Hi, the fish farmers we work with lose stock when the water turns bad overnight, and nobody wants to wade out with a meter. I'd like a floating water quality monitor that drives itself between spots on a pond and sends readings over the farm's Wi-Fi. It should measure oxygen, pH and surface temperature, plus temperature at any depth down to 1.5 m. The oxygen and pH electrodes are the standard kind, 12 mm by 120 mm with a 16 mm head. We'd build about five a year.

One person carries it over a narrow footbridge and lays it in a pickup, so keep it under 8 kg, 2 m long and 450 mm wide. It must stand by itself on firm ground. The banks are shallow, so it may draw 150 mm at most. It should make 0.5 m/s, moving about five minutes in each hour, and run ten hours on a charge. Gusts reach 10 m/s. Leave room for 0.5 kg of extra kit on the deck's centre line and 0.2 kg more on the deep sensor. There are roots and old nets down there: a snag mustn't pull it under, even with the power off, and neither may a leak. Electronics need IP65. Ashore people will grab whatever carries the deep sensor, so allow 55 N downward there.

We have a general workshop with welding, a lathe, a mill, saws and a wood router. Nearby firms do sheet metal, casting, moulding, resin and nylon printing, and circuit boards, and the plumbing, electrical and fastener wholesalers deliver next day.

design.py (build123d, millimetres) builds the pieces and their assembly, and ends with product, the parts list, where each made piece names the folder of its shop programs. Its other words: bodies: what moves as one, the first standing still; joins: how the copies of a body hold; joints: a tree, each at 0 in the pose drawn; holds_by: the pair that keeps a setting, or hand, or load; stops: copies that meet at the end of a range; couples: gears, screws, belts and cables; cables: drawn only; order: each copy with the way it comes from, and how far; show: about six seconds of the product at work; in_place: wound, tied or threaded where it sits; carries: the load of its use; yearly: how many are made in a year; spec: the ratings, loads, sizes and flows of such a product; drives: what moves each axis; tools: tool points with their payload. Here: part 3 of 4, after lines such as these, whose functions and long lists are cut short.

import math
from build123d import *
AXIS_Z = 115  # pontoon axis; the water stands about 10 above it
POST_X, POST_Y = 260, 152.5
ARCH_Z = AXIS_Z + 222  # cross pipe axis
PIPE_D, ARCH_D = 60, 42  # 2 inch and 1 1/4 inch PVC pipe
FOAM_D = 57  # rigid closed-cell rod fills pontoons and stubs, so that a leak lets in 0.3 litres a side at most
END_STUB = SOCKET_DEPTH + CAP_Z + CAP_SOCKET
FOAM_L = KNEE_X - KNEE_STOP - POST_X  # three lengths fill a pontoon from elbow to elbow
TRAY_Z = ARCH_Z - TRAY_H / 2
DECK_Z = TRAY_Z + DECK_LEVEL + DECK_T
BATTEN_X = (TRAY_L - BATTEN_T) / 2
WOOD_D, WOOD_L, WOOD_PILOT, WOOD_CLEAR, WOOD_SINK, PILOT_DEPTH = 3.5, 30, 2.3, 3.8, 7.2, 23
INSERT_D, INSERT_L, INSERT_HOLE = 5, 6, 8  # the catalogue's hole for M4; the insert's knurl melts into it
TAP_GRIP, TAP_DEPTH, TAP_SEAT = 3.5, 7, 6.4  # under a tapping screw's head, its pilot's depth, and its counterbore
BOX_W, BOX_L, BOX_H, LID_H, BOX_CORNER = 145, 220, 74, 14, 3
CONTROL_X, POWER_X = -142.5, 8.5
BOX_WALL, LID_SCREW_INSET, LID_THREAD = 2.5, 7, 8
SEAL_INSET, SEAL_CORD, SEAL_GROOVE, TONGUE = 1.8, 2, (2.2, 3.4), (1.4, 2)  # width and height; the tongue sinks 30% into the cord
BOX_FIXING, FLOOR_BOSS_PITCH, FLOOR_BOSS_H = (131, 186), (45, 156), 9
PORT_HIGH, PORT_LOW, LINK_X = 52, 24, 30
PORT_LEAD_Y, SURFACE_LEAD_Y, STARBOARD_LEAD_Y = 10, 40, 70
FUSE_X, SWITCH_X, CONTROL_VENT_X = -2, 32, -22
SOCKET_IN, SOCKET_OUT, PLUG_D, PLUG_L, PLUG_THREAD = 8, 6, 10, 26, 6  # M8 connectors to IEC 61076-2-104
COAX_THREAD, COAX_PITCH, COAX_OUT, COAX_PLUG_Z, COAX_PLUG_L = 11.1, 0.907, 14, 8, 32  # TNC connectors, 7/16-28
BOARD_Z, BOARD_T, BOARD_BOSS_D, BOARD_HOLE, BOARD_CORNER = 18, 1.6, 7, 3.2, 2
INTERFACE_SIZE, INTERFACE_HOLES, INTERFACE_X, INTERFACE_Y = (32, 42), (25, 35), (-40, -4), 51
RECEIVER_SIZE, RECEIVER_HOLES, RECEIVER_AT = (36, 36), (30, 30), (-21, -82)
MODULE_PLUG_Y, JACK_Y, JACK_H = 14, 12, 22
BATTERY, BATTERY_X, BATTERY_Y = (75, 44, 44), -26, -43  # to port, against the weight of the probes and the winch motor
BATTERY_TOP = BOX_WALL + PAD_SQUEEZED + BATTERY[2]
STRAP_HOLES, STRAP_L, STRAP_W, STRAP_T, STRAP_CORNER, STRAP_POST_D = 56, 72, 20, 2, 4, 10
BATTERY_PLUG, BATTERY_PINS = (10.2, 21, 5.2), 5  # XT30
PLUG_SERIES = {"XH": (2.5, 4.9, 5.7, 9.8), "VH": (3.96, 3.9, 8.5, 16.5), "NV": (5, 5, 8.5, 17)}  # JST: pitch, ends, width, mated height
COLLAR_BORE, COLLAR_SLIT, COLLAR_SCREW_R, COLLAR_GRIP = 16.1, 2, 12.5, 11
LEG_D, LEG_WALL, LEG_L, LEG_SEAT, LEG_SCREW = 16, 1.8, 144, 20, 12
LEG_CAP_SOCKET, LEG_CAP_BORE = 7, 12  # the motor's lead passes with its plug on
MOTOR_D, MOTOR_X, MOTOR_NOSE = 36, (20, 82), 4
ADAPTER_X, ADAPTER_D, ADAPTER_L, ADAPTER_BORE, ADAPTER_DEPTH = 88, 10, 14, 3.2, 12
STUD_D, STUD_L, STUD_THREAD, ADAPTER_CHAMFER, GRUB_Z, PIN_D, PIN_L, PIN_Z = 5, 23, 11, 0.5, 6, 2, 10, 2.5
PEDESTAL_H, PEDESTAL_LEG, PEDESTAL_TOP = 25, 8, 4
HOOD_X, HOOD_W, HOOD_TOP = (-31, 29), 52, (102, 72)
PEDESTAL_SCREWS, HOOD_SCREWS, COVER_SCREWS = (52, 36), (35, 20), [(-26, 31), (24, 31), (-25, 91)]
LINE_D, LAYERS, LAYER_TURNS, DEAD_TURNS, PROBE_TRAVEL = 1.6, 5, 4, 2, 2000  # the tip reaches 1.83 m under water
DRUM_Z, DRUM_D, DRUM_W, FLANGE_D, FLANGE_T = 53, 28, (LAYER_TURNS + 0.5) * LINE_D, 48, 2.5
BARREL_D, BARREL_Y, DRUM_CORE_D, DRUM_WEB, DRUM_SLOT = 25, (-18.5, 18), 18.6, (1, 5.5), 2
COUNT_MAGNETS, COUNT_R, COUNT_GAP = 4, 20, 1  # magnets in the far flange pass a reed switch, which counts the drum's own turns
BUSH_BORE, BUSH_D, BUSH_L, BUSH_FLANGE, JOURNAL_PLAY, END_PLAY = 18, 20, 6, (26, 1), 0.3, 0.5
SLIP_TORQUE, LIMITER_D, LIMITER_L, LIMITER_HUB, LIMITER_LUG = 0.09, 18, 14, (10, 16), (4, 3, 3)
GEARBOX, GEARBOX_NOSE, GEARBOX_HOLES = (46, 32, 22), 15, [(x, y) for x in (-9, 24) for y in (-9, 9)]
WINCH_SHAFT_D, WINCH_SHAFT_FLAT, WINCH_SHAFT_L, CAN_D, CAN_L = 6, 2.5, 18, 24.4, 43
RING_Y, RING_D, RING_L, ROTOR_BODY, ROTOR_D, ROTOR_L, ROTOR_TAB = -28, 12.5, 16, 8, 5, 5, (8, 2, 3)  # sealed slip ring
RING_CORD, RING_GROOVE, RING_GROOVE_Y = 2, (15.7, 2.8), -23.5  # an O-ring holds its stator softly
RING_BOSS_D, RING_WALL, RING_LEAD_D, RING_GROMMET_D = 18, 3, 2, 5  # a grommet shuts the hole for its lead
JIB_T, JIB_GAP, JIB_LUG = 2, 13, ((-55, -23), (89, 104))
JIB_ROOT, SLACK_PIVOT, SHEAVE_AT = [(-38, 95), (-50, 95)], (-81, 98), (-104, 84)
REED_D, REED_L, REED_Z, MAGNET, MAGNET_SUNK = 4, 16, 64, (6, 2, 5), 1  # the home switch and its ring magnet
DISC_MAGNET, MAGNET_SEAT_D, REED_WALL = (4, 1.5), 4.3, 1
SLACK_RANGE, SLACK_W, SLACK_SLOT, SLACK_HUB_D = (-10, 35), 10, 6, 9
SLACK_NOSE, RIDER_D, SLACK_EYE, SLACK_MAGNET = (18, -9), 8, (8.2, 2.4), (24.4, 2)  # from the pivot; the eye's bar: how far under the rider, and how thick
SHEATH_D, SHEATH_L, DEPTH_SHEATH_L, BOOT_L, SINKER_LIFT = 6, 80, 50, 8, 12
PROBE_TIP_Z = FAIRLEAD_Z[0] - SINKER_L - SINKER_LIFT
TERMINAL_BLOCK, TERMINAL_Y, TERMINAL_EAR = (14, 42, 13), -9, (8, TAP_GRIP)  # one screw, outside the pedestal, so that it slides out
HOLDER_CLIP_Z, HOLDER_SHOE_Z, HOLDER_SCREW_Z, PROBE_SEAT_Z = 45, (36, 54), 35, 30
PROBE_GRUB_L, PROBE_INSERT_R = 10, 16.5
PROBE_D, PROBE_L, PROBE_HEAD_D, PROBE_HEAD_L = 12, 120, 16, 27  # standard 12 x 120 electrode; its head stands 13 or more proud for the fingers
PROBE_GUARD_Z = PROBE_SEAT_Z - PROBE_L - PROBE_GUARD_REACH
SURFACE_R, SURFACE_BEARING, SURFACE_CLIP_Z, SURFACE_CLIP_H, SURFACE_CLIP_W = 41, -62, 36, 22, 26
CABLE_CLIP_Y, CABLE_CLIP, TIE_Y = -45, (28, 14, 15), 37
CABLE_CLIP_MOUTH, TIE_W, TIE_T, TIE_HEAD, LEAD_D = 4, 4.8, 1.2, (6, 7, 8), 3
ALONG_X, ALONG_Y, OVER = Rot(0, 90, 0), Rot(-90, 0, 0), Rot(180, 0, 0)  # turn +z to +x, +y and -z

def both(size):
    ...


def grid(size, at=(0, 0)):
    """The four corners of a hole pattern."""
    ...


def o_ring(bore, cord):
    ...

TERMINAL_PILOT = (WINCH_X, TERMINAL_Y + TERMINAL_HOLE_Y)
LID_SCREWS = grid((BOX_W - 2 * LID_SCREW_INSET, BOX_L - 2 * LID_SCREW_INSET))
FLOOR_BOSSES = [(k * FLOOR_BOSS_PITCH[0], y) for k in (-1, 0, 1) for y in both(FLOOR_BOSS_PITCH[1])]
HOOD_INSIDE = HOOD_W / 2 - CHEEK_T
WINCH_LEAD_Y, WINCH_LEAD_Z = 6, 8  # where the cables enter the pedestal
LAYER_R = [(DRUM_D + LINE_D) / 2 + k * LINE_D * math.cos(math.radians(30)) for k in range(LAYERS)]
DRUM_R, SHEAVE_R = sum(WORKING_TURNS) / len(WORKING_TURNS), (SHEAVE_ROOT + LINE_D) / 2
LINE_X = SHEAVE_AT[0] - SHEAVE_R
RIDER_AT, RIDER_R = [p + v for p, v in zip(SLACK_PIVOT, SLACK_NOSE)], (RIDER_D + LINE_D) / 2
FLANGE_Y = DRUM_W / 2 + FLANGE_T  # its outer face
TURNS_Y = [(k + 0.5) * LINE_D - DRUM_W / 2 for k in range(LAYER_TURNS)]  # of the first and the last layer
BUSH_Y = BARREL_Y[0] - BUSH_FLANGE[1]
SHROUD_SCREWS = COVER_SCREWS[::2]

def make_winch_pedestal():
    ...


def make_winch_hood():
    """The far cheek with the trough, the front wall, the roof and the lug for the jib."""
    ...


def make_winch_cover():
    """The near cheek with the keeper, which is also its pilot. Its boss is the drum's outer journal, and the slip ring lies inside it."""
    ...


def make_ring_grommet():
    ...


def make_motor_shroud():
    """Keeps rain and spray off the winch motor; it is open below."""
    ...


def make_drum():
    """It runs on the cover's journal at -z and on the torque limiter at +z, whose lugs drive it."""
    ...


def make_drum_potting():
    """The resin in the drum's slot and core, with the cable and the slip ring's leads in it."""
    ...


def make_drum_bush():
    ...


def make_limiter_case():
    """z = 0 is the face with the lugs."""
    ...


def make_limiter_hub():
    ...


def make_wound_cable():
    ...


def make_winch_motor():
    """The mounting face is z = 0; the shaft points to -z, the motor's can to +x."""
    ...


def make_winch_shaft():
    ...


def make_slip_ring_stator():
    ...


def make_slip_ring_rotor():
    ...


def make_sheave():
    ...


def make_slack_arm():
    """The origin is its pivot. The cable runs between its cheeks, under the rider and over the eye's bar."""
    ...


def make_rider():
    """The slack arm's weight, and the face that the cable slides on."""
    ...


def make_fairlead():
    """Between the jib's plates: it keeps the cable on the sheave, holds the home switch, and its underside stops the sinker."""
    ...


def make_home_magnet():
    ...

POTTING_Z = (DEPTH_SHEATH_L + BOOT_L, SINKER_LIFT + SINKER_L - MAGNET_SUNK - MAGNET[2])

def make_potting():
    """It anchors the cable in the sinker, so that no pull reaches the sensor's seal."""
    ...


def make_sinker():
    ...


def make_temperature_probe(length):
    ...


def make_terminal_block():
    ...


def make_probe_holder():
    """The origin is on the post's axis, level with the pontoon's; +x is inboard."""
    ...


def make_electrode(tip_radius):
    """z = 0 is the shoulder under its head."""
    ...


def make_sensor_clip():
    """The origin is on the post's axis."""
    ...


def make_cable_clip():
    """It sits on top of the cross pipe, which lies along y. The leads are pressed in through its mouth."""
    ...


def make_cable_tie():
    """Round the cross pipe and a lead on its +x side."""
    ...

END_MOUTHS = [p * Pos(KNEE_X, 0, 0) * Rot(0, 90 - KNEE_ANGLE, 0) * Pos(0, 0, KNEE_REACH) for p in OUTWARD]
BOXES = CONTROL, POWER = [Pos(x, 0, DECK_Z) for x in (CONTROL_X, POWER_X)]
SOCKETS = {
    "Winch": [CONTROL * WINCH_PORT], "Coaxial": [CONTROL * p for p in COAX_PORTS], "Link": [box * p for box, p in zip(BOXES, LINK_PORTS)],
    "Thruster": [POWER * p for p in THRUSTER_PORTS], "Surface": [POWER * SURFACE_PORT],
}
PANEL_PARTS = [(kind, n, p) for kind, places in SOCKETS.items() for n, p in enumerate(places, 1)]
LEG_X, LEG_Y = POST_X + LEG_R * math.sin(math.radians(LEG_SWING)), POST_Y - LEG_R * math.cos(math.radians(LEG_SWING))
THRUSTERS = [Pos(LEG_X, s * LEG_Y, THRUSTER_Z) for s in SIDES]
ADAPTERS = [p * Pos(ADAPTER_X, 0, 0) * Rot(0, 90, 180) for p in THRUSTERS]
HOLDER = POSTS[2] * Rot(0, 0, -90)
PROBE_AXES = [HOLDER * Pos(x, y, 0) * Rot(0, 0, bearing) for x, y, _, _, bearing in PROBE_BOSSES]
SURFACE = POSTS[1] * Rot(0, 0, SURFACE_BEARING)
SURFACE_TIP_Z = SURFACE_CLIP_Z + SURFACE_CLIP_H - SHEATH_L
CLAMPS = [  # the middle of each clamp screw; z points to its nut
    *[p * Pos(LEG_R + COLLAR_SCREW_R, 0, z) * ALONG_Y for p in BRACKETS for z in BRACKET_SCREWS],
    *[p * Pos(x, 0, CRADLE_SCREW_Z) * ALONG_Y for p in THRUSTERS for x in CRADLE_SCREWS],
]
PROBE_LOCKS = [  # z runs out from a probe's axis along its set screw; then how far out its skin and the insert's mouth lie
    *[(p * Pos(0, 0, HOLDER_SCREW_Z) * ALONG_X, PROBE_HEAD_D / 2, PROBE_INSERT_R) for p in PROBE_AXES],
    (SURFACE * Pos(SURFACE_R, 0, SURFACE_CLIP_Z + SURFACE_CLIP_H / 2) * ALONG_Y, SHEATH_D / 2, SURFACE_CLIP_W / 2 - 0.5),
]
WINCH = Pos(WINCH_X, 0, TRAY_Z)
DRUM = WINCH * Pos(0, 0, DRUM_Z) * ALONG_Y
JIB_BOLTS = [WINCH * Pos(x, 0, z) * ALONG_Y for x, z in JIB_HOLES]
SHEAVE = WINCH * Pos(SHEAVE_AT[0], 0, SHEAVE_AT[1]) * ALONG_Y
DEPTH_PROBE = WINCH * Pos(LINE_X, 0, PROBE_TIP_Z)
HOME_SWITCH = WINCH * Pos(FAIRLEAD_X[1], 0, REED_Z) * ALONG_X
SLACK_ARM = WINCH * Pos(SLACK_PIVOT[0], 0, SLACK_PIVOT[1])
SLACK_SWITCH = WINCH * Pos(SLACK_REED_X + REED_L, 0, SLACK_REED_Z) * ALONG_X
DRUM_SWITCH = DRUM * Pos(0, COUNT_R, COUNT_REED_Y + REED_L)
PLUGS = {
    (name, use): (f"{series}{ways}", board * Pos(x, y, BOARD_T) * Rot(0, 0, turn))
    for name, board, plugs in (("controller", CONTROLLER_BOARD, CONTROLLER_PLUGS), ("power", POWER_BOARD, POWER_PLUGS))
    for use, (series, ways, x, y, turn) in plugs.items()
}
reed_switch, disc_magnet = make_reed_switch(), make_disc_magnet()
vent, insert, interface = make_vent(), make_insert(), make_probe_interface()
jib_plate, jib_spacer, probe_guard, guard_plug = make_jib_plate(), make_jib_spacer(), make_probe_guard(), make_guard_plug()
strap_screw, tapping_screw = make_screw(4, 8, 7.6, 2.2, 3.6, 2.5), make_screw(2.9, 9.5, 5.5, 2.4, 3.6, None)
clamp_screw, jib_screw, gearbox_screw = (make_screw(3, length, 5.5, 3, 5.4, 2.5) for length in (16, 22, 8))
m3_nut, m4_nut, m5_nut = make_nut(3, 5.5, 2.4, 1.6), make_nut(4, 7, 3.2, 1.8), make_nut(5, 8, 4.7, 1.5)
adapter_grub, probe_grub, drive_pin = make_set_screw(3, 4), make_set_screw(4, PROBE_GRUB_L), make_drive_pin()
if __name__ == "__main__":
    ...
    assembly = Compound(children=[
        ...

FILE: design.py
        *[p * Pos(0, 0, COLLAR_GRIP / 2) * m3_nut for p in CLAMPS],  # Lock nut M3
        WINCH * make_winch_pedestal(),  # Winch pedestal-1
        WINCH * make_winch_hood(),  # Winch hood-1
        WINCH * make_winch_cover(),  # Winch cover-1
        *[WINCH * Pos(x, y, PEDESTAL_H - TAP_GRIP) * OVER * tapping_screw for x, y in grid(HOOD_SCREWS)],  # Tapping screw
        *[WINCH * Pos(x, -HOOD_INSIDE - TAP_GRIP, z) * Rot(90, 0, 0) * tapping_screw for x, z in COVER_SCREWS],  # Tapping screw
        WINCH * make_motor_shroud(),  # Motor shroud-1
        *[WINCH * Pos(x, HOOD_W / 2 + TAP_GRIP, z) * ALONG_Y * tapping_screw for x, z in SHROUD_SCREWS],  # Tapping screw
        DRUM * Pos(0, 0, HOOD_W / 2) * make_winch_motor(),  # Winch motor-1
        DRUM * Pos(0, 0, HOOD_W / 2) * make_winch_shaft(),  # Winch shaft-1
        *[DRUM * Pos(x, y, HOOD_INSIDE) * OVER * gearbox_screw for x, y in GEARBOX_HOLES],  # Gearbox screw
        DRUM * make_drum(),  # Drum-1
        DRUM * Pos(0, 0, BUSH_Y) * make_drum_bush(),  # Drum bush-1
        DRUM * Pos(0, 0, DRUM_WEB[1]) * make_limiter_case(),  # Limiter case-1
        DRUM * Pos(0, 0, DRUM_WEB[1]) * make_limiter_hub(),  # Limiter hub-1
        DRUM * make_wound_cable(),  # Wound cable-1
        DRUM * make_drum_potting(),  # Drum potting-1
        *[DRUM * p * Pos(0, 0, FLANGE_Y) * disc_magnet for p in PolarLocations(COUNT_R, COUNT_MAGNETS)],  # Disc magnet
        DRUM_SWITCH * reed_switch,  # Drum switch-1
        DRUM * Pos(0, 0, RING_Y) * make_slip_ring_stator(),  # Slip ring stator-1
        DRUM * Pos(0, 0, RING_Y) * make_slip_ring_rotor(),  # Slip ring rotor-1
        DRUM * Pos(0, 0, RING_GROOVE_Y) * o_ring(RING_D, RING_CORD),  # Stator O-ring-1
        DRUM * Pos(0, 0, RING_Y - RING_WALL) * OVER * make_ring_grommet(),  # Ring grommet-1
        *[WINCH * Pos(0, y, 0) * Rot(90, 0, 0) * jib_plate for y in (-JIB_GAP / 2, JIB_GAP / 2 + JIB_T)],  # Jib plate
        *[p * Pos(0, 0, -JIB_GAP / 2) * jib_spacer for p in JIB_BOLTS[2:4]],  # Jib spacer
        *[p * Pos(0, 0, -JIB_GAP / 2 - JIB_T) * OVER * jib_screw for p in JIB_BOLTS],  # Jib screw
        *[p * Pos(0, 0, JIB_GAP / 2 + JIB_T) * m3_nut for p in JIB_BOLTS],  # Lock nut M3
        SHEAVE * make_sheave(),  # Sheave-1
        WINCH * make_fairlead(),  # Fairlead-1
        HOME_SWITCH * reed_switch,  # Home switch-1
        SLACK_ARM * make_slack_arm(),  # Slack arm-1
        SLACK_ARM * Pos(SLACK_NOSE[0], -SLACK_W / 2, SLACK_NOSE[1]) * ALONG_Y * make_rider(),  # Rider-1
        SLACK_ARM * Pos(SLACK_MAGNET[0], 0, SLACK_MAGNET[1]) * ALONG_X * disc_magnet,  # Disc magnet
        SLACK_SWITCH * reed_switch,  # Slack switch-1
        DEPTH_PROBE * make_temperature_probe(DEPTH_SHEATH_L),  # Depth probe-1
        DEPTH_PROBE * Pos(0, 0, SINKER_LIFT) * make_sinker(),  # Sinker-1
        DEPTH_PROBE * Pos(0, 0, POTTING_Z[0]) * make_potting(),  # Potting-1
        DEPTH_PROBE * Pos(0, 0, POTTING_Z[1]) * make_home_magnet(),  # Home magnet-1
        WINCH * Pos(0, TERMINAL_Y, 0) * make_terminal_block(),  # Terminal block-1
        HOLDER * make_probe_holder(),  # Probe holder-1
        *[p * Pos(0, 0, PROBE_GUARD_Z) * probe_guard for p in PROBE_AXES],  # Probe guard
        *[p * Pos(0, 0, PROBE_GUARD_Z) * guard_plug for p in PROBE_AXES],  # Guard plug
        PROBE_AXES[0] * Pos(0, 0, PROBE_SEAT_Z) * make_electrode(1),  # Oxygen probe-1
        PROBE_AXES[1] * Pos(0, 0, PROBE_SEAT_Z) * make_electrode(5),  # pH probe-1
        SURFACE * Pos(0, 0, SURFACE_CLIP_Z) * make_sensor_clip(),  # Sensor clip-1
        SURFACE * Pos(SURFACE_R, 0, SURFACE_TIP_Z) * make_temperature_probe(SHEATH_L),  # Surface probe-1
        *[p * Pos(0, 0, mouth) * insert for p, _, mouth in PROBE_LOCKS],  # Insert
        *[p * Pos(0, 0, skin + PROBE_GRUB_L) * probe_grub for p, skin, _ in PROBE_LOCKS],  # Probe set screw
        Pos(POST_X, CABLE_CLIP_Y, ARCH_Z) * make_cable_clip(),  # Cable clip-1
        Pos(POST_X, TIE_Y, ARCH_Z) * ALONG_Y * Rot(0, 0, -90) * make_cable_tie(),  # Cable tie-1
        *[p * Pos(x, y, FLOOR_BOSS_H + TAP_GRIP) * tapping_screw for p in BOXES for x, y in FLOOR_BOSSES],  # Tapping screw
        Pos(*TERMINAL_PILOT, TRAY_Z + TERMINAL_EAR[1]) * tapping_screw,  # Tapping screw
    ])


def copies(name, *numbers):
    return [f"{name}-{n}" for n in numbers]


def run(name, first, last):
    return copies(name, *range(first, last + 1))


def made(name, material, finish):
    return {name: {"folder": name.lower().replace(" ", "_"), "material": material, "finish": finish}}


def bought(name, what, finish, material, grams, **more):
    return {name: {"bought": what, "finish": finish, "material": material, "grams": grams, **more}}


def stainless(name, what, finish="stainless steel"):
    return {name: {"bought": what, "material": "stainless steel 316", "finish": finish}}


def thread(male, d, pitch, z0, z1, at=(0, 0)):
    return {"male": male, "d": d, "pitch": pitch, "from": [*at, z0], "to": [*at, z1]}


def put(names, way=None, travel=30):
    step = {"put": [names] if isinstance(names, str) else names}
    return step | {"from": list(way), "travel": travel} if way else step


def along(place, sign=1):
    """The way that a place's z axis points."""
    return [round(sign * v, 6) for v in place.z_axis.direction]


def spot(place, x=0, y=0, z=0):
    return (place * Pos(x, y, z)).position


def plug_top(board, use, x=0):
    kind, place = PLUGS[board, use]
    return spot(place, x, 0, PLUG_SERIES[kind[:2]][3])


def above(point, z):
    return Vector(point.X, point.Y, z)


def cable(d, finish, *corners, body="frame"):
    """Straight runs between the corners, joined by bends of a little over three diameters."""
    points = [Vector(c) for c in corners]
    ways = [(b - a).normalized() for a, b in zip(points, points[1:])]
    through = [(points[0], ways[0])]
    for corner, before, after in zip(points[1:], ways, ways[1:]):
        tangent = max(3.4 * d * math.tan(math.radians(before.get_angle(after) / 2)), d / 2)
        through += [(corner - before * tangent, before), (corner + after * tangent, after)]
    through.append((points[-1], ways[-1]))
    return {"d": d, "finish": finish, "through": [[body, [round(v, 2) for v in p], [round(v, 4) for v in w]] for p, w in through]}


def plug_end(kind, k=0, more=0):
    """Where the lead leaves a plug on a box, or so much further out."""
    return spot(SOCKETS[kind][k], z=more + (COAX_PLUG_Z + COAX_PLUG_L if kind == "Coaxial" else SOCKET_OUT + PLUG_L))


def tail(d, kind, k, end, *corners):
    """The wires from the back of a socket down to their plug on a board."""
    start = spot(SOCKETS[kind][k], z=-SOCKET_IN)
    return cable(d, "grey rubber", start, *corners, above(end, start.Z), end)


def thruster_cable(side, *over_the_deck):
    motor = THRUSTERS[side > 0]
    return cable(5, "black rubber", spot(motor, MOTOR_X[0]), spot(motor), spot(motor, z=LEG_SEAT + LEG_L + 12), (POST_X - 4, side * (LEG_Y - 8), ARCH_Z - 66),
                 (POST_X + 27, side * 84, ARCH_Z - 26), *over_the_deck, plug_end("Thruster", side > 0, 14), plug_end("Thruster", side > 0))


def electrode_cable(k):
    head, bend = spot(PROBE_AXES[k], z=PROBE_SEAT_Z + PROBE_HEAD_L), plug_end("Coaxial", k, 12)
    return cable(3, "black rubber", head, head + (0, 0, 12), (-POST_X + 8 + 4 * k, POST_Y - 36, AXIS_Z + 92), (-POST_X + 8 + 4 * k, POST_Y - 36, AXIS_Z + 128),
                 (bend.X - 20, POST_Y - 6, TRAY_Z - 20), above(bend, TRAY_Z + 20), bend, plug_end("Coaxial", k))


def taut_run(start, end):
    """Both ends of the hoisting cable's straight run between two wheels: body, centre, radius (negative if the cable passes under) and y."""
    (_, (x0, z0), r0, _), (_, (x1, z1), r1, _) = start, end
    rise = math.atan2(z1 - z0, x0 - x1) - math.asin((r0 - r1) / math.hypot(x1 - x0, z1 - z0))
    way = [round(v, 4) for v in (-math.cos(rise), 0, math.sin(rise))]
    return [[body, spot(WINCH, x + r * math.sin(rise), y, z + r * math.cos(rise)), way] for body, (x, z), r, y in (start, end)]


def jumper(d, finish, start, end):
    """A lead that arches from one plug to another."""
    top = max(start.Z, end.Z) + 4 * d
    return cable(d, finish, start, above(start, top), above(end, top), end)


UP, DOWN, FORE, AFT, PORT, STARBOARD = (0, 0, 1), (0, 0, -1), (-1, 0, 0), (1, 0, 0), (0, -1, 0), (0, 1, 0)
WHITE, GREY, BLACK, ORANGE, TEAL, OCHRE = "white plastic", "#c4c4cc plastic", "#1e1f24 plastic", "#f58a32 plastic", "#1a9aa8 plastic", "#dd8f48 paint"
PALE, CREAM = "#c9d2e0 plastic", "#efe3b8 plastic"
CLIP_Z = ARCH_Z + ARCH_D / 2 + CABLE_CLIP[2] / 2  # of the cables that lie on the aft cross pipe
TIED_Z = ARCH_Z + (ARCH_D + LEAD_D) / 2
TERMINAL_SIDE, CAN_Y = TERMINAL_BLOCK[0] / 2, (HOOD_W + CAN_D) / 2
LINE_WHEELS = [("frame", (0, DRUM_Z), LAYER_R[-1], TURNS_Y[-1]), ("slack arm", RIDER_AT, -RIDER_R, TURNS_Y[-1] / 3), ("frame", SHEAVE_AT, SHEAVE_R, 0)]
DRUM_TURN = round(math.degrees(PROBE_TRAVEL / DRUM_R))
DIP = round(math.degrees((TRAY_Z + PROBE_TIP_Z - 2) / DRUM_R))  # lowers the tip to the depth of the skegs
SWITCH_TAB_Y, FUSE_TAB_Y, CHARGE_TAB_Y = BOX_L / 2 - BOX_WALL - 25, BOX_L / 2 - 35, BOX_L / 2 - 20
PLUS_Y, MINUS_Y = (BATTERY_Y + y for y in both(BATTERY_PINS))
PLUG_FACES_X, PLUG_Z = [BATTERY_X + x for x in both(BATTERY_PLUG[1])], BATTERY_TOP + STRAP_T + BATTERY_PLUG[2] / 2
BATTERY_FACE_X = BATTERY_X + BATTERY[0] / 2
SUPPLY_PINS = [plug_top("power", "battery", x) for x in both(PLUG_SERIES["NV"][0])]


def pontoon_steps(side):
    steps = [put(f"Middle pipe-{side + 1}"), put(f"Pontoon foam-{side + 5}", FORE, FOAM_L)]
    for n, way in ((2 * side + 1, FORE), (2 * side + 2, AFT)):
        steps += [put(f"Tee-{n}", way, 70), put(f"End pipe-{n}", way), put(f"Pontoon foam-{n}", way, FOAM_L), put(f"End elbow-{n}", way)]
        steps += [put(f"{name}-{n}", along(END_MOUTHS[n - 1]), END_STUB + 5) for name in ("End stub", "End foam", "End cap")]
        steps += [put(f"Post nipple-{n}", UP), put(f"Skeg-{n}", DOWN, 50)]
    return steps


def arch_steps(end):
    steps = [put(f"Cross pipe-{end}")]
    for n, way in ((end, PORT), (end + 2, STARBOARD)):
        steps += [put(f"Top elbow-{n}", way, 40), put(f"Arch nipple-{n}", DOWN, 40), put(f"Reducer-{n}", DOWN, 40)]
    return steps


def clamp_steps(*numbers):
    return [put(f"{name}-{n}", along(CLAMPS[n - 1], sign), 25) for n in numbers for name, sign in (("Lock nut M3", 1), ("Clamp screw", -1))]


def lock_steps(*numbers):
    return [put(name, along(PROBE_LOCKS[n - 1][0]), 15) for n in numbers for name in (f"Insert-{2 + n}", f"Probe set screw-{n}")]


def panel_steps(parts, first_nut):
    return [step for k, (kind, n, p) in enumerate(parts) for step in (put(f"{kind} socket-{n}", along(p), 15), put(f"Panel nut-{first_nut + k}", along(p, -1), 10))]


def vent_steps(n):
    return [put(f"Vent-{n}", STARBOARD, 15), put(f"Gland nut-{n}", PORT, 10)]

def thruster_steps(n, propeller):
    return [
        put(f"Motor cradle-{n}"), put(f"Thruster leg-{n}", UP), put(f"Tapping screw-{20 + n}", FORE, 12),
        put([f"Thruster motor-{n}", f"Thruster shaft-{n}"], AFT, 110), *clamp_steps(2 * n + 3, 2 * n + 4),
        {"group": f"adapter {n}", "steps": [put(f"Propeller adapter-{n}"), put(f"Drive pin-{n}", DOWN, 12)]},
        put(f"@adapter {n}", AFT, 40), put(f"Adapter set screw-{n}", UP, 8),
        put(propeller, AFT, 30), put(f"Washer M5-{n}", AFT, 15), put(f"Lock nut M5-{n + 4}", AFT, 15),
        put(f"Thruster bracket-{n}", UP, 110), *clamp_steps(2 * n - 1, 2 * n), put(f"Leg cap-{n}", UP, 15), put(f"Leg grommet-{n}", UP, 15),
    ]


def propeller_body(n, propeller):
    return [propeller, f"Lock nut M5-{n + 4}", *[f"{name}-{n}" for name in ("Thruster shaft", "Propeller adapter", "Adapter set screw", "Drive pin", "Washer M5")]]


THRUSTER = "sealed brushed thruster motor 12 V 20 W 3500 rpm, 36 x 62, with shaft lip seal and suppression capacitor"
WINCH_MOTOR = "JGY-370 worm gear motor 12 V 4 W 30 rpm, self-locking, without encoder, with suppression capacitor"
LIMITER = f"sealed friction torque limiter (slip clutch) {SLIP_TORQUE} N m within 10%, both ways, 6 mm D bore, {LIMITER_D} x {LIMITER_HUB[1]}"
SLIP_RING = "sealed capsule slip ring 12.5 mm, IP67, with shaft lip seal and potted leads, 3 ways, 2 A, with drive tab"
REED = f"sealed reed switch {REED_D} x {REED_L}, normally open, 0.5 A, IP67"
FOAM_ROD = f"rigid closed-cell polyurethane flotation foam, rod {FOAM_D} mm, 32 kg/m3, cut to "
THERMOMETER = f"DS18B20 temperature probe, sealed stainless sheath {SHEATH_D} x "
ENCLOSURE = f"ABS enclosure {BOX_L} x {BOX_W} x {BOX_H + LID_H}, IP65, UV-stabilised black"
BOX_THREADS = [thread(False, 4, 0.7, BOX_H, BOX_H - LID_THREAD, p) for p in LID_SCREWS]
DRUM_MAGNETS, ARM_MAGNET = run("Disc magnet", 1, COUNT_MAGNETS), f"Disc magnet-{COUNT_MAGNETS + 1}"
POWER_HEADERS = ["Plug NV2-1", *run("Plug VH2", 1, 2), "Plug XH3-3", "Plug XH12-2"]
CONNECTORS = {"Winch": "12 ways, 1 A, pins on the box", "Link": "12 ways, 1 A, pins on the cable", "Thruster": "4 ways, 4 A", "Surface": "3 ways, 4 A"}  # no plug fits another kind's socket

product = {
    "name": "Floating pond water quality monitor, catamaran robot boat",
    "yearly": 5,
    "pieces": {
        **made("Middle pipe", "PVC", WHITE), **made("End pipe", "PVC", WHITE), **made("Cross pipe", "PVC", WHITE),
        **made("Post nipple", "PVC", WHITE), **made("Arch nipple", "PVC", WHITE),
        **made("End stub", "PVC", GREY), **made("End cap", "PVC", ORANGE),
        **bought("Pontoon foam", f"{FOAM_ROD}{FOAM_L}", CREAM, "rigid polyurethane", 42), **bought("End foam", f"{FOAM_ROD}{END_STUB}", CREAM, "rigid polyurethane", 5),
        **made("Skeg", "PA12", GREY),
        **bought("Tee", "PVC solvent-weld tee 2 inch (60 mm)", GREY, "PVC", 110),
        **bought("End elbow", "PVC solvent-weld elbow 45 degrees 2 inch (60 mm)", GREY, "PVC", 68),
        **bought("Reducer", "PVC solvent-weld reducing socket 2 x 1 1/4 inch", GREY, "PVC", 80),
        **bought("Top elbow", "PVC solvent-weld elbow 90 degrees 1 1/4 inch (42 mm)", GREY, "PVC", 77),
        **made("Deck", "plywood", "#f3e4cb paint"), **made("Shelf", "plywood", "#f6eeda paint"),
        **made("Rail", "pine", OCHRE), **made("Fore batten", "pine", OCHRE), **made("Aft batten", "pine", OCHRE),
        **made("Fore bearer", "pine", OCHRE), **made("Aft bearer", "pine", OCHRE),
        **made("Saddle", "aluminium 5052-H32", "aluminium"),
        **bought("Control box", f"{ENCLOSURE}: base with brass inserts, five ports drilled", BLACK, "ABS", 250, threads=BOX_THREADS),
        **bought("Power box", f"{ENCLOSURE}: base with brass inserts, eight ports drilled", BLACK, "ABS", 250, threads=BOX_THREADS),
        **bought("Lid", f"{ENCLOSURE}: lid", BLACK, "ABS", 120),
        **bought("Lid gasket", f"closed-cell EPDM sponge cord {SEAL_CORD} mm, comes with the enclosure", "black rubber", "foam", 1),
        **made("Control chassis", "PA12", WHITE), **made("Power chassis", "PA12", WHITE), **made("Battery pad", "foam", "dark grey rubber"),
        **made("Battery strap", "aluminium 5052-H32", "aluminium"),
        **made("Controller board", "FR4", "green plastic"), **made("Power board", "FR4", "green plastic"),
        **{k: v for kind, ways in CONNECTORS.items() for k, v in (
            bought(f"{kind} socket", f"M8 panel socket, {ways}, IP67, with wire tails", BLACK, "PA6", 4, threads=[
                thread(True, 12, 1, 0, -SOCKET_IN), thread(False, 8, 1, SOCKET_OUT, SOCKET_OUT - PLUG_THREAD - 2)])
            | bought(f"{kind} plug", f"M8 cable plug, {ways}, IP67", PALE if kind == "Winch" else BLACK, "PA6", 4, threads=[thread(True, 8, 1, 0, -PLUG_THREAD)])).items()},
        **bought("Coaxial socket", "insulated TNC panel socket, IP67, with coaxial tail and SMA plug", "nickel", "brass C360", 10, threads=[
            thread(True, 12, 1, 0, -SOCKET_IN), thread(True, COAX_THREAD, COAX_PITCH, COAX_OUT, 3)]),
        **bought("Coaxial plug", "TNC cable plug, IP67, on the electrode's lead", "nickel", "brass C360", 11, threads=[thread(False, COAX_THREAD, COAX_PITCH, 0, COAX_OUT - COAX_PLUG_Z)]),
        **bought("Vent", "membrane vent M12 x 1.5, IP67", BLACK, "PA6", 2, threads=[thread(True, 12, 1.5, 0, -8)]),
        **bought("Gland nut", "nylon gland lock nut M12 x 1.5", BLACK, "PA6", 1, threads=[thread(False, 12, 1.5, 0, 5)]),
        **bought("Panel nut", "panel nut M12 x 1", "nickel", "brass C360", 2, threads=[thread(False, 12, 1, 0, 3)]),
        **bought("Fuse holder", "sealed panel fuse holder with 5 x 20 fuse T 6.3 A", BLACK, "PA6", 8, threads=[thread(True, 12, 1, 0, -12)]),
        **bought("Charge socket", "sealed DC panel socket 5.5 x 2.1, 5 A, with cap", BLACK, "PA6", 7, threads=[thread(True, 12, 1, 0, -15)]),
        **bought("Main switch", "toggle switch 15 A 24 V, on-off, main switch and stop", BLACK, "bakelite", 24, threads=[thread(True, 12, 0.75, -BOX_WALL, 7)]),
        **bought("Switch boot", "silicone sealing boot with nut M12 x 0.75", "red rubber", "silicone", 5, threads=[thread(False, 12, 0.75, 0, 8)]),
        **bought("Battery", "lithium-ion battery 14.4 V 5.3 Ah, 4 x 21700, with protection board and thermistor", "#2f62b8 plastic", "PVC", 305),
        **bought("Battery plug", "XT30 connector, plug and socket, 2 ways, 15 A", "yellow plastic", "PA6", 2),
        **bought("Oxygen interface", "isolated galvanic oxygen interface module 5 V 0.1 W, SMA in, analogue out", "#20409a plastic", "FR4", 22),
        **bought("pH interface", "isolated pH interface module 5 V 0.1 W, SMA in, analogue out", "#20409a plastic", "FR4", 22),
        **bought("Satellite receiver", "GNSS receiver module 5 V 0.2 W with patch antenna, and compass and gyro (heading sensor) on I2C", "#20409a plastic", "FR4", 16),
        **bought("Plug NV2", "JST NV connector, header and plug, 2 ways, 10 A", WHITE, "PA6", 1.5),
        **bought("Plug VH2", "JST VH connector, header and plug, 2 ways, 10 A", WHITE, "PA6", 1.5),
        **{k: v for ways in (3, 6, 11, 12) for k, v in bought(f"Plug XH{ways}", f"JST XH connector, header and plug, {ways} ways, 3 A", WHITE, "PA6", ways / 5).items()},
        **made("Thruster bracket", "PA12", TEAL), **made("Thruster leg", "PVC", GREY), **made("Leg cap", "PVC", BLACK),
        **bought("Leg grommet", f"slit push-in cable grommet for a {LEG_CAP_BORE} mm hole and a 5 mm cable", "black rubber", "rubber EPDM", 1),
        **made("Motor cradle", "PA12", "#6f7478 plastic"),
        **made("Port propeller", "PA12", "#6f7478 plastic"), **made("Starboard propeller", "PA12", "#6f7478 plastic"),
        "Propeller adapter": made("Propeller adapter", "stainless steel 316", "stainless steel")["Propeller adapter"] | {"threads": [
            thread(True, STUD_D, 0.8, ADAPTER_L + STUD_L, ADAPTER_L + STUD_L - STUD_THREAD),
            {"male": False, "d": 3, "pitch": 0.5, "from": [ADAPTER_D / 2, 0, GRUB_Z], "to": [ADAPTER_BORE / 2, 0, GRUB_Z]}]},
        # Each motor with its shaft, the torque limiter and the slip ring is one bought unit, listed as a standing and a turning piece
        **bought("Thruster motor", THRUSTER, BLACK, "ABS", 150), **bought("Thruster shaft", THRUSTER, "stainless steel", "stainless steel 316", 4),
        **bought("Hose clip", "stainless worm-drive hose clip 60-80 x 9", "stainless steel", "stainless steel 304", 17, flexible=True),
        **made("Winch pedestal", "PA12", BLACK), **made("Winch hood", "PA12", ORANGE), **made("Winch cover", "PA12", ORANGE),
        **made("Motor shroud", "PA12", ORANGE), **made("Drum", "PA12", WHITE),
        **made("Jib plate", "aluminium 5052-H32", "#f6f0e4 paint"), **made("Sheave", "acetal (POM)", BLACK), **made("Fairlead", "PA12", GREY),
        **made("Jib spacer", "stainless steel 316", "stainless steel"), **made("Sinker", "stainless steel 316", "stainless steel"),
        **bought("Winch motor", WINCH_MOTOR, "zinc steel", "zinc", 160, threads=[thread(False, 3, 0.5, 0, 6, p) for p in GEARBOX_HOLES]),
        **bought("Winch shaft", WINCH_MOTOR, "steel", "stainless steel 304", 8),
        **bought("Limiter case", LIMITER, BLACK, "acetal (POM)", 7), **bought("Limiter hub", LIMITER, "stainless steel", "stainless steel 304", 6),
        **bought("Drum bush", f"polymer flanged plain bush {BUSH_BORE} x {BUSH_D} x {BUSH_L}", "dark grey plastic", "acetal (POM)", 1),
        **bought("Slip ring stator", SLIP_RING, BLACK, "ABS", 5), **bought("Slip ring rotor", SLIP_RING, BLACK, "ABS", 2),
        "Stator O-ring": {"bought": f"ORING {RING_D}x{RING_CORD}", "material": "rubber EPDM", "finish": "black rubber"},
        **bought("Wound cable", f"reeling sensor cable 3 x 0.05, PUR, {LINE_D} mm, with aramid strain member for 150 N, 2.5 m", "grey rubber", "TPU", 9),
        **bought("Home switch", REED, BLACK, "PA6", 1), **bought("Slack switch", REED, BLACK, "PA6", 1), **bought("Drum switch", REED, BLACK, "PA6", 1),
        **made("Slack arm", "PA12", WHITE), **stainless("Rider", f"ISO2338 {RIDER_D}x{SLACK_W}"),
        **bought("Disc magnet", f"epoxy-coated neodymium disc magnet {DISC_MAGNET[0]} x {DISC_MAGNET[1]}", BLACK, "neodymium", 0.15),
        **bought("Ring grommet", f"push-in cable grommet for a {RING_GROMMET_D} mm hole and a {RING_LEAD_D} mm cable", "black rubber", "rubber EPDM", 0.1),
        **bought("Home magnet", "epoxy-coated neodymium ring magnet 6 x 2 x 5", BLACK, "neodymium", 1),
        **bought("Potting", "epoxy potting resin, 0.5 ml", BLACK, "epoxy", 0.5), **bought("Drum potting", "epoxy potting resin, 1.4 ml", BLACK, "epoxy", 1.6),
        **bought("Depth probe", f"{THERMOMETER}{DEPTH_SHEATH_L}", "stainless steel", "stainless steel 316", 6),
        **bought("Surface probe", f"{THERMOMETER}{SHEATH_L}", "stainless steel", "stainless steel 316", 9),
        **bought("Terminal block", "gel-filled push-in terminal block, 12 ways of 4 contacts, 6 A", "#8fd49a plastic", "PA6", 14),
        **made("Probe holder", "PA12", BLACK), **made("Probe guard", "PVC", "#6f7478 plastic"), **made("Guard plug", "PVC", "#6f7478 plastic"),
        **bought("Oxygen probe", "galvanic dissolved oxygen probe 12 x 120 with S7 plug head", BLACK, "ABS", 30), **bought("pH probe", "pH electrode 12 x 120, gel filled, with S7 plug head", BLACK, "ABS", 28),
        **made("Sensor clip", "PA12", GREY), **made("Cable clip", "PA12", BLACK),
        **bought("Cable tie", f"cable tie 200 x {TIE_W}, UV-stabilised", BLACK, "PA6", 1, flexible=True),
        # All fasteners are stainless, the black ones too; set screws and gearbox screws go in with thread lock
        **stainless("Wood screw", f"WOOD {WOOD_D}x{WOOD_L}"), **stainless("Saddle bolt", "ISO7380 M5x55"),
        **stainless("Lid screw", "ISO10642 M4x20", "blackened steel"), **stainless("Box screw", "ISO7380 M4x16"), **stainless("Strap screw", "ISO7380 M4x8"),
        **stainless("Tapping screw", "TAPPING 2.9x9.5"),
        **stainless("Clamp screw", "ISO4762 M3x16"), **stainless("Jib screw", "ISO4762 M3x22", "blackened steel"), **stainless("Gearbox screw", "ISO4762 M3x8"),
        **stainless("Adapter set screw", "ISO4026 M3x4"),
        **stainless("Probe set screw", f"ISO4026 M4x{PROBE_GRUB_L}"), **stainless("Drive pin", f"ISO2338 {PIN_D}x{PIN_L}"),
        **stainless("Lock nut M3", "ISO10511 M3"), **stainless("Lock nut M4", "ISO10511 M4"), **stainless("Lock nut M5", "ISO7040 M5"),
        **stainless("Washer M4", "ISO7089 M4"), **stainless("Washer M5", "ISO7089 M5"),
        "Insert": {"bought": f"INSERT M4x{INSERT_L}"},
    },
    "bodies": {
        "frame": ["Deck-1"],
        "port rotor": propeller_body(1, "Port propeller-1"),
        "starboard rotor": propeller_body(2, "Starboard propeller-1"),
        "winch shaft": ["Winch shaft-1", "Limiter hub-1"],
        "drum": ["Drum-1", "Limiter case-1", "Drum bush-1", "Wound cable-1", "Slip ring rotor-1", "Drum potting-1", *DRUM_MAGNETS],
        "sheave": ["Sheave-1"],
        "slack arm": ["Slack arm-1", "Rider-1", ARM_MAGNET],
        "probe": ["Depth probe-1", "Sinker-1", "Potting-1", "Home magnet-1"],
    },
    # "glue" is solvent cement between PVC pieces, waterproof wood glue in the tray, the battery pad's own adhesive, and elsewhere epoxy
    "joins": [
        *[[f"{a}-{n}", f"{b}-{n}", "glue"] for n in range(1, 5) for a, b in (
            ("End pipe", "Tee"), ("End pipe", "End elbow"), ("End stub", "End elbow"), ("End cap", "End stub"), ("Post nipple", "Tee"),
            ("Post nipple", "Reducer"), ("Arch nipple", "Reducer"), ("Arch nipple", "Top elbow"), ("Skeg", "Tee"),
            ("Pontoon foam", "End pipe"), ("End foam", "End stub"))],
        *[[f"Pontoon foam-{n + 4}", f"Middle pipe-{n}", "glue"] for n in (1, 2)],
        *[[f"Middle pipe-{(n + 1) // 2}", f"Tee-{n}", "glue"] for n in range(1, 5)],
        *[[f"Cross pipe-{2 - n % 2}", f"Top elbow-{n}", "glue"] for n in range(1, 5)],
        *[["Deck-1", timber, "glue"] for timber in ("Rail-1", "Rail-2", "Fore batten-1", "Aft batten-1", "Fore bearer-1", "Aft bearer-1")],
        ["Battery pad-1", "Power box-1", "glue"],
        *[[insert, "Power chassis-1", "press"] for insert in run("Insert", 1, 2)],
        *[[plug, "Controller board-1", "solder"] for plug in ("Plug XH3-1", "Plug XH3-2", "Plug XH6-1", "Plug XH11-1", "Plug XH12-1")],
        *[[plug, "Power board-1", "solder"] for plug in POWER_HEADERS],
        *[[f"{a}-{n}", f"{b}-{n}", how] for n in (1, 2) for a, b, how in (
            ("Thruster bracket", "Thruster leg", "clamp"), ("Motor cradle", "Thruster motor", "clamp"), ("Thruster leg", "Motor cradle", "glue"),
            ("Leg cap", "Thruster leg", "glue"), ("Leg grommet", "Leg cap", "press"), ("Drive pin", "Propeller adapter", "press"))],
        *[[f"Hose clip-{n}", piece, "clamp"] for n, pieces in enumerate(
            [("Reducer-2", "Thruster bracket-1")] * 2 + [("Reducer-4", "Thruster bracket-2")] * 2 + [("Tee-3", "Probe holder-1")], 1) for piece in pieces],
        *[[insert, "Probe holder-1", "press"] for insert in run("Insert", 3, 4)], ["Insert-5", "Sensor clip-1", "press"],
        *[[f"Probe guard-{n}", piece, "glue"] for n in (1, 2) for piece in ("Probe holder-1", f"Guard plug-{n}")],
        ["Drum bush-1", "Drum-1", "press"], ["Stator O-ring-1", "Slip ring stator-1", "press"], ["Home switch-1", "Fairlead-1", "glue"],
        ["Ring grommet-1", "Winch cover-1", "press"], *[[piece, "Winch hood-1", "glue"] for piece in ("Slack switch-1", "Drum switch-1")],
        *[[piece, "Drum-1", "glue"] for piece in ("Drum potting-1", *DRUM_MAGNETS)], *[[piece, "Slack arm-1", "glue"] for piece in ("Rider-1", ARM_MAGNET)],
        *[[piece, "Sinker-1", "glue"] for piece in ("Depth probe-1", "Potting-1", "Home magnet-1")],
        ["Sensor clip-1", "Tee-2", "glue"], ["Cable clip-1", "Cross pipe-2", "glue"], ["Cable tie-1", "Cross pipe-2", "tie"],
    ],
    # The legs' depth and swing are set by hand and clamped; they are no joints here
    "joints": [
        {"name": "port propeller", "type": "hinge", "on": "frame", "moves": "port rotor", "at": spot(ADAPTERS[0]), "axis": AFT},
        {"name": "starboard propeller", "type": "hinge", "on": "frame", "moves": "starboard rotor", "at": spot(ADAPTERS[1]), "axis": AFT},
        {"name": "winch", "type": "hinge", "on": "frame", "moves": "winch shaft", "at": spot(DRUM), "axis": PORT, "range": [0, DRUM_TURN]},
        {"name": "winch slip", "type": "hinge", "on": "winch shaft", "moves": "drum", "at": spot(DRUM), "axis": PORT, "holds_by": ["Limiter hub-1", "Limiter case-1"]},
        {"name": "sheave", "type": "hinge", "on": "frame", "moves": "sheave", "at": spot(SHEAVE), "axis": PORT},
        # The cable's pull holds the slack arm up, and lifts it until the cable is straight
        {"name": "slack arm", "type": "hinge", "on": "frame", "moves": "slack arm", "at": spot(SLACK_ARM), "axis": STARBOARD, "range": SLACK_RANGE, "holds_by": "load"},
        {"name": "probe depth", "type": "cord", "on": "frame", "moves": "probe", "at": spot(WINCH, LINE_X, 0, SHEAVE_AT[1]), "axis": DOWN, "range": [0, PROBE_TRAVEL]},
    ],
    "stops": [
        {"joint": "probe depth", "at": 0, "between": ["Sinker-1", "Fairlead-1"]},
        {"joint": "slack arm", "at": SLACK_RANGE[1], "between": ["Slack arm-1", "Jib plate-1"]},
    ],
    # The ratio is the mean of the five layers, and holds while the limiter does not slip
    "couples": [
        {"follows": "probe depth", "drive": "winch", "ratio": math.radians(DRUM_R), "drum": "Drum-1"},
    ],
    "drives": [
        {"joint": "port propeller", "by": ["Thruster motor-1", "Thruster shaft-1"], "rated": 0.03, "peak": 0.06, "speed": 21000},
        {"joint": "starboard propeller", "by": ["Thruster motor-2", "Thruster shaft-2"], "rated": 0.03, "peak": 0.06, "speed": 21000},
        # The gear motor could give 0.4 N m, and 0.9 at its current limit; the limiter takes no more than this from it
        {"joint": "winch", "by": ["Winch motor-1", "Winch shaft-1"], "rated": 0.9 * SLIP_TORQUE, "peak": 1.1 * SLIP_TORQUE, "speed": 180},
    ],
    "tools": [{"on": "Depth probe-1", "at": spot(DEPTH_PROBE), "payload_kg": 0.2}],
    # It floats without power, and ashore it stands on its skegs, 11 mm below the probe guards
    # Rails
    #   14.4 V (12 to 16.8), 6.3 A: battery, its plug, fuse, main switch, power board. The switch is the stop: it cuts every drive.
    #     The controller measures it, and pulses each motor at a mean of 12 V at most.
    #   14.4 V, 1.1 A: from a resettable fuse on the power board, by the link cable, to the controller board.
    #   5 V, 1 A: converter on the controller board, for both interfaces, the receiver and the 3.3 V regulator. It stays inside the box.
    #   3.3 V, 0.5 A: for the radio module and the 16-bit converter. It leaves the box only by two feeds behind resistors:
    #     50 mA at most for each temperature probe, so that a shorted lead costs its own sensor and nothing else.
    # Loads and inputs
    #   Each thruster, 1.7 A, limited to 3.3 A: an H-bridge of 0.2 ohm on the power board (0.9 W at 1.7 A), by 2 x 0.75 through its leg.
    #     Its current and the bridges' fault line come back by the link cable. A fault, or over 2.4 A for half a second, is a fouled propeller:
    #     the thruster stops, tries astern three times, and then the farmer is called. Without the controller's wake line both bridges are off.
    #   Winch motor, 0.3 A, limited to 0.8 A: an H-bridge on the controller board, by the winch cable and the terminal block.
    #   Drum, home and slack switch: one controller input each, by the terminal block and the winch cable, whose plug on the board has three ways to spare.
    #     Drum switch: it counts quarter turns behind the limiter, which give the depth layer by layer, in steps of 32 mm at most.
    #       If it counts while the motor stands, or doesn't while the motor runs, the limiter has slipped, and the reading is marked.
    #     Home switch: every hoist runs on until it closes, whatever the count, and it zeroes the count. Only if the drum has stood for
    #       three tries of ten seconds is the probe snagged: then the winch and the thrusters stop, and the farmer is called.
    #     Slack switch: closed while the cable is taut. When the probe lands, or the switch's lead breaks, it opens and ends the paying out;
    #       the winch takes in until it closes again, and that depth is logged.
    #   Satellite receiver with compass and gyro: serial and I2C inputs, by its own lead. They give place and heading, also at rest.
    #   Depth probe: a 1-Wire input of its own, by the hoisting cable, the slip ring, the terminal block and the winch cable.
    #   Surface probe: a second 1-Wire input, by its own lead, the power board and the link cable.
    #   Oxygen and pH probes: coaxial leads to their isolated interfaces, and from these to the 16-bit converter.
    # Every outside lead ends in a sealed, keyed plug on a box; the thrusters' use two ways for each pole
    "cables": [
        *[cable(2.2, finish, *[spot(POWER, x, y, z) for x, z in ((BATTERY_FACE_X, PLUG_Z - 16), (BATTERY_FACE_X + 9, PLUG_Z - 16), (BATTERY_FACE_X + 9, PLUG_Z), (PLUG_FACES_X[1], PLUG_Z))])
          for y, finish in ((PLUS_Y, "red plastic"), (MINUS_Y, "black plastic"))],
        cable(2.2, "red plastic", *[spot(POWER, x, y, PLUG_Z) for x, y in ((PLUG_FACES_X[0], PLUS_Y), (PLUG_FACES_X[0] - 14, PLUS_Y), (PLUG_FACES_X[0] - 14, 10))],
              spot(POWER, FUSE_X, 60, PORT_HIGH), spot(POWER, FUSE_X, FUSE_TAB_Y, PORT_HIGH)),
        cable(2.2, "red plastic", *[spot(POWER, x, SWITCH_TAB_Y + 2, z) for x, z in ((FUSE_X + 5.8, PORT_HIGH), (FUSE_X + 12, PORT_HIGH), (SWITCH_X - 10, PORT_HIGH + 8), (SWITCH_X - 3, PORT_HIGH + 8))]),
        cable(2.2, "red plastic", spot(POWER, SUPPLY_PINS[0].X - POWER_X, SWITCH_TAB_Y, PORT_HIGH - 8), above(SUPPLY_PINS[0], DECK_Z + PORT_HIGH - 8), SUPPLY_PINS[0]),
        cable(2.2, "black plastic", *[spot(POWER, x, y, PLUG_Z) for x, y in ((PLUG_FACES_X[0], MINUS_Y), (PLUG_FACES_X[0] - 9, MINUS_Y), (PLUG_FACES_X[0] - 9, 4))],
              above(SUPPLY_PINS[1], DECK_Z + PLUG_Z - 2), SUPPLY_PINS[1]),
        cable(1.6, "red plastic", *[spot(POWER, FUSE_X + x, y, z) for x, y, z in ((3, CHARGE_TAB_Y, PORT_LOW), (3, CHARGE_TAB_Y - 7, PORT_LOW), (6.4, CHARGE_TAB_Y - 7, PORT_LOW + 14), (6.4, CHARGE_TAB_Y - 7, PORT_HIGH - 1))]),
        cable(1.6, "black plastic", *[spot(POWER, FUSE_X - 3, y, z) for y, z in ((CHARGE_TAB_Y, PORT_LOW), (CHARGE_TAB_Y - 14, PORT_LOW), (CHARGE_TAB_Y - 14, PORT_LOW + 18))],
              above(SUPPLY_PINS[1], DECK_Z + PORT_LOW + 19), SUPPLY_PINS[1]),
        cable(5.5, "black rubber", plug_end("Link", 0), plug_end("Link", 0, 20), plug_end("Link", 1, 20), plug_end("Link", 1)),
        tail(4, "Link", 0, plug_top("controller", "link", 3)), tail(4, "Link", 1, plug_top("power", "link"), spot(POWER, -LINK_X, 30, PORT_HIGH - 6), spot(POWER, FUSE_X, 5, PORT_HIGH - 6)),
        tail(3.5, "Winch", 0, plug_top("controller", "winch")), tail(2, "Surface", 0, plug_top("power", "surface")),
        *[tail(3.5, "Thruster", k, plug_top("power", use)) for k, use in enumerate(("port", "starboard"))],
        *[tail(1.8, "Coaxial", k, spot(CONTROL, x, INTERFACE_Y + JACK_Y, BOARD_Z + JACK_H)) for k, x in enumerate(INTERFACE_X)],
        thruster_cable(-1, (POST_X + 27, -80, ARCH_Z + 16), (POST_X + 4, CABLE_CLIP_Y - 22, CLIP_Z), (POST_X + 4, PORT_LEAD_Y, CLIP_Z + 1), (BATTEN_X - 20, PORT_LEAD_Y, CLIP_Z + 1)),
        thruster_cable(1, (POST_X + 27, STARBOARD_LEAD_Y, CLIP_Z), (BATTEN_X - 20, STARBOARD_LEAD_Y, CLIP_Z + 1)),
        cable(LEAD_D, "black rubber", spot(SURFACE, SURFACE_R, 0, SURFACE_TIP_Z + SHEATH_L + BOOT_L), spot(SURFACE, SURFACE_R, 0, 100), spot(SURFACE, SURFACE_R - 6, 0, ARCH_Z - AXIS_Z - 25),
              (POST_X + 14, -POST_Y - 12, ARCH_Z + 6), (POST_X + 6, -POST_Y + 10, ARCH_Z + 24), (POST_X - 4, -POST_Y + 45, CLIP_Z), (POST_X - 4, CABLE_CLIP_Y + 20, CLIP_Z),
              (POST_X - 4, PORT_LEAD_Y - 12, TIED_Z + 0.5), (POST_X, TIE_Y - 16, TIED_Z), (POST_X, TIE_Y + 16, TIED_Z), (BATTEN_X - 20, TIE_Y + 14, CLIP_Z), plug_end("Surface", 0, 14), plug_end("Surface")),
        electrode_cable(0), electrode_cable(1),
        *[jumper(2.4, "blue plastic", spot(CONTROL, x, INTERFACE_Y - MODULE_PLUG_Y, BOARD_Z + BOARD_T + PLUG_SERIES["XH"][3]), plug_top("controller", use)) for x, use in zip(INTERFACE_X, ("oxygen", "ph"))],
        jumper(2.4, "yellow plastic", spot(CONTROL, RECEIVER_AT[0], RECEIVER_AT[1] + MODULE_PLUG_Y, BOARD_Z + BOARD_T + PLUG_SERIES["XH"][3]), plug_top("controller", "receiver")),
        cable(5, "#c9d2e0 rubber", plug_end("Winch"), plug_end("Winch", 0, 12),
              spot(WINCH, HOOD_X[1] + 18, WINCH_LEAD_Y, 82), spot(WINCH, HOOD_X[1] + 18, WINCH_LEAD_Y, WINCH_LEAD_Z), spot(WINCH, TERMINAL_SIDE, WINCH_LEAD_Y, WINCH_LEAD_Z)),
        cable(3.5, "black rubber", *[spot(WINCH, x, y, z) for x, y, z in (
            (58, CAN_Y, DRUM_Z - CAN_D / 2), (58, CAN_Y, 9), (0, CAN_Y, 9), (0, TERMINAL_Y + TERMINAL_BLOCK[1] / 2, 9))]),
        cable(RING_LEAD_D, ORANGE, *[spot(WINCH, x, y, z) for x, y, z in (
            (0, RING_Y, DRUM_Z), (0, RING_Y - 12, DRUM_Z), (0, RING_Y - 12, 34), (0, -HOOD_W / 2 - 2, 20), (0, -HOOD_W / 2 - 2, TERMINAL_BLOCK[2]))]),
        cable(2, "black rubber", spot(HOME_SWITCH), spot(HOME_SWITCH, z=12), *[spot(WINCH, x, WINCH_LEAD_Y, z) for x, z in (
            (HOOD_X[0] - 14, REED_Z), (HOOD_X[0] - 7, 48), (HOOD_X[0] - 7, WINCH_LEAD_Z), (-TERMINAL_SIDE, WINCH_LEAD_Z))]),
        cable(2, ORANGE, spot(SLACK_SWITCH), spot(SLACK_SWITCH, z=18), *[spot(WINCH, x, WINCH_LEAD_Y, z) for x, z in (
            (HOOD_X[1] + 7, HOOD_TOP[1] - 1), (HOOD_X[1] + 7, WINCH_LEAD_Z + 3.5), (TERMINAL_SIDE, WINCH_LEAD_Z + 3.5))]),
        cable(2, "black rubber", spot(DRUM_SWITCH), spot(DRUM_SWITCH, z=9), *[spot(WINCH, -4.5, y, 11) for y in (HOOD_W / 2 + 7, TERMINAL_Y + TERMINAL_BLOCK[1] / 2)]),
        {"d": LINE_D, "finish": "grey rubber", "through": [
            ["drum", spot(DRUM, -LAYER_R[0], 0, TURNS_Y[0] + 0.2), UP], ["drum", spot(DRUM, -LAYER_R[0] / 2, -LAYER_R[0] / 2, TURNS_Y[0] + 0.2), AFT],
            ["drum", spot(DRUM, 0, 0, TURNS_Y[0] + 0.2), DOWN]]},
        cable(LINE_D, "grey rubber", spot(DRUM, z=TURNS_Y[0] + 0.2), spot(DRUM, z=RING_Y + RING_L + ROTOR_L), body="drum"),  # the slip ring's leads, from their splices
        {"d": LINE_D, "finish": "grey rubber", "through": [
            *taut_run(*LINE_WHEELS[:2]), *taut_run(*LINE_WHEELS[1:]),
            ["frame", spot(WINCH, SHEAVE_AT[0], 0, SHEAVE_AT[1] + SHEAVE_R), FORE],
            ["frame", spot(WINCH, LINE_X, 0, SHEAVE_AT[1]), DOWN],
            ["probe", spot(DEPTH_PROBE, z=DEPTH_SHEATH_L + BOOT_L), DOWN]]},
    ],
    # Cables have no steps here: the leads come finished, with their plugs. The hoisting cable is knotted, spliced to the slip ring and potted
    # as the reel is built, then threaded through keeper, hood, slack arm and fairlead; the battery is plugged in last
    "order": [
        *pontoon_steps(0),
        {"group": "fore arch", "steps": arch_steps(1)}, put("@fore arch", UP, 60),
        {"group": "aft arch", "steps": arch_steps(2)}, put("@aft arch", UP, 60),
        {"group": "starboard pontoon", "steps": pontoon_steps(1)}, put("@starboard pontoon", DOWN, 60),
        {"group": "tray", "steps": [
            put("Deck-1"), put("Fore batten-1", FORE), put("Aft batten-1", AFT), put(["Fore bearer-1", "Aft bearer-1"], DOWN),
            put("Rail-1", PORT), put(run("Wood screw", 1, 6), PORT, 35), put("Rail-2", STARBOARD), put(run("Wood screw", 7, 12), STARBOARD, 35)]},
        put("@tray", UP, 80),
        put(run("Saddle", 1, 2), FORE, 70), put(run("Saddle", 3, 4), AFT, 70), put(run("Saddle bolt", 1, 4), UP, 60), put(run("Lock nut M5", 1, 4), DOWN, 15),
        {"group": "control box", "steps": [
            put("Control box-1"), put("Control chassis-1", UP, 90), put(run("Tapping screw", 32, 37), UP, 90), *panel_steps(PANEL_PARTS[:4], 3), *vent_steps(1),
            {"group": "controller", "steps": [put("Controller board-1"), put(["Plug XH3-1", "Plug XH3-2", "Plug XH6-1", "Plug XH11-1", "Plug XH12-1"], UP, 10)]},
            put("@controller", UP, 90), put(["Oxygen interface-1", "pH interface-1", "Satellite receiver-1"], UP, 90), put(run("Tapping screw", 1, 16), UP, 90)]},
        put("@control box", UP),
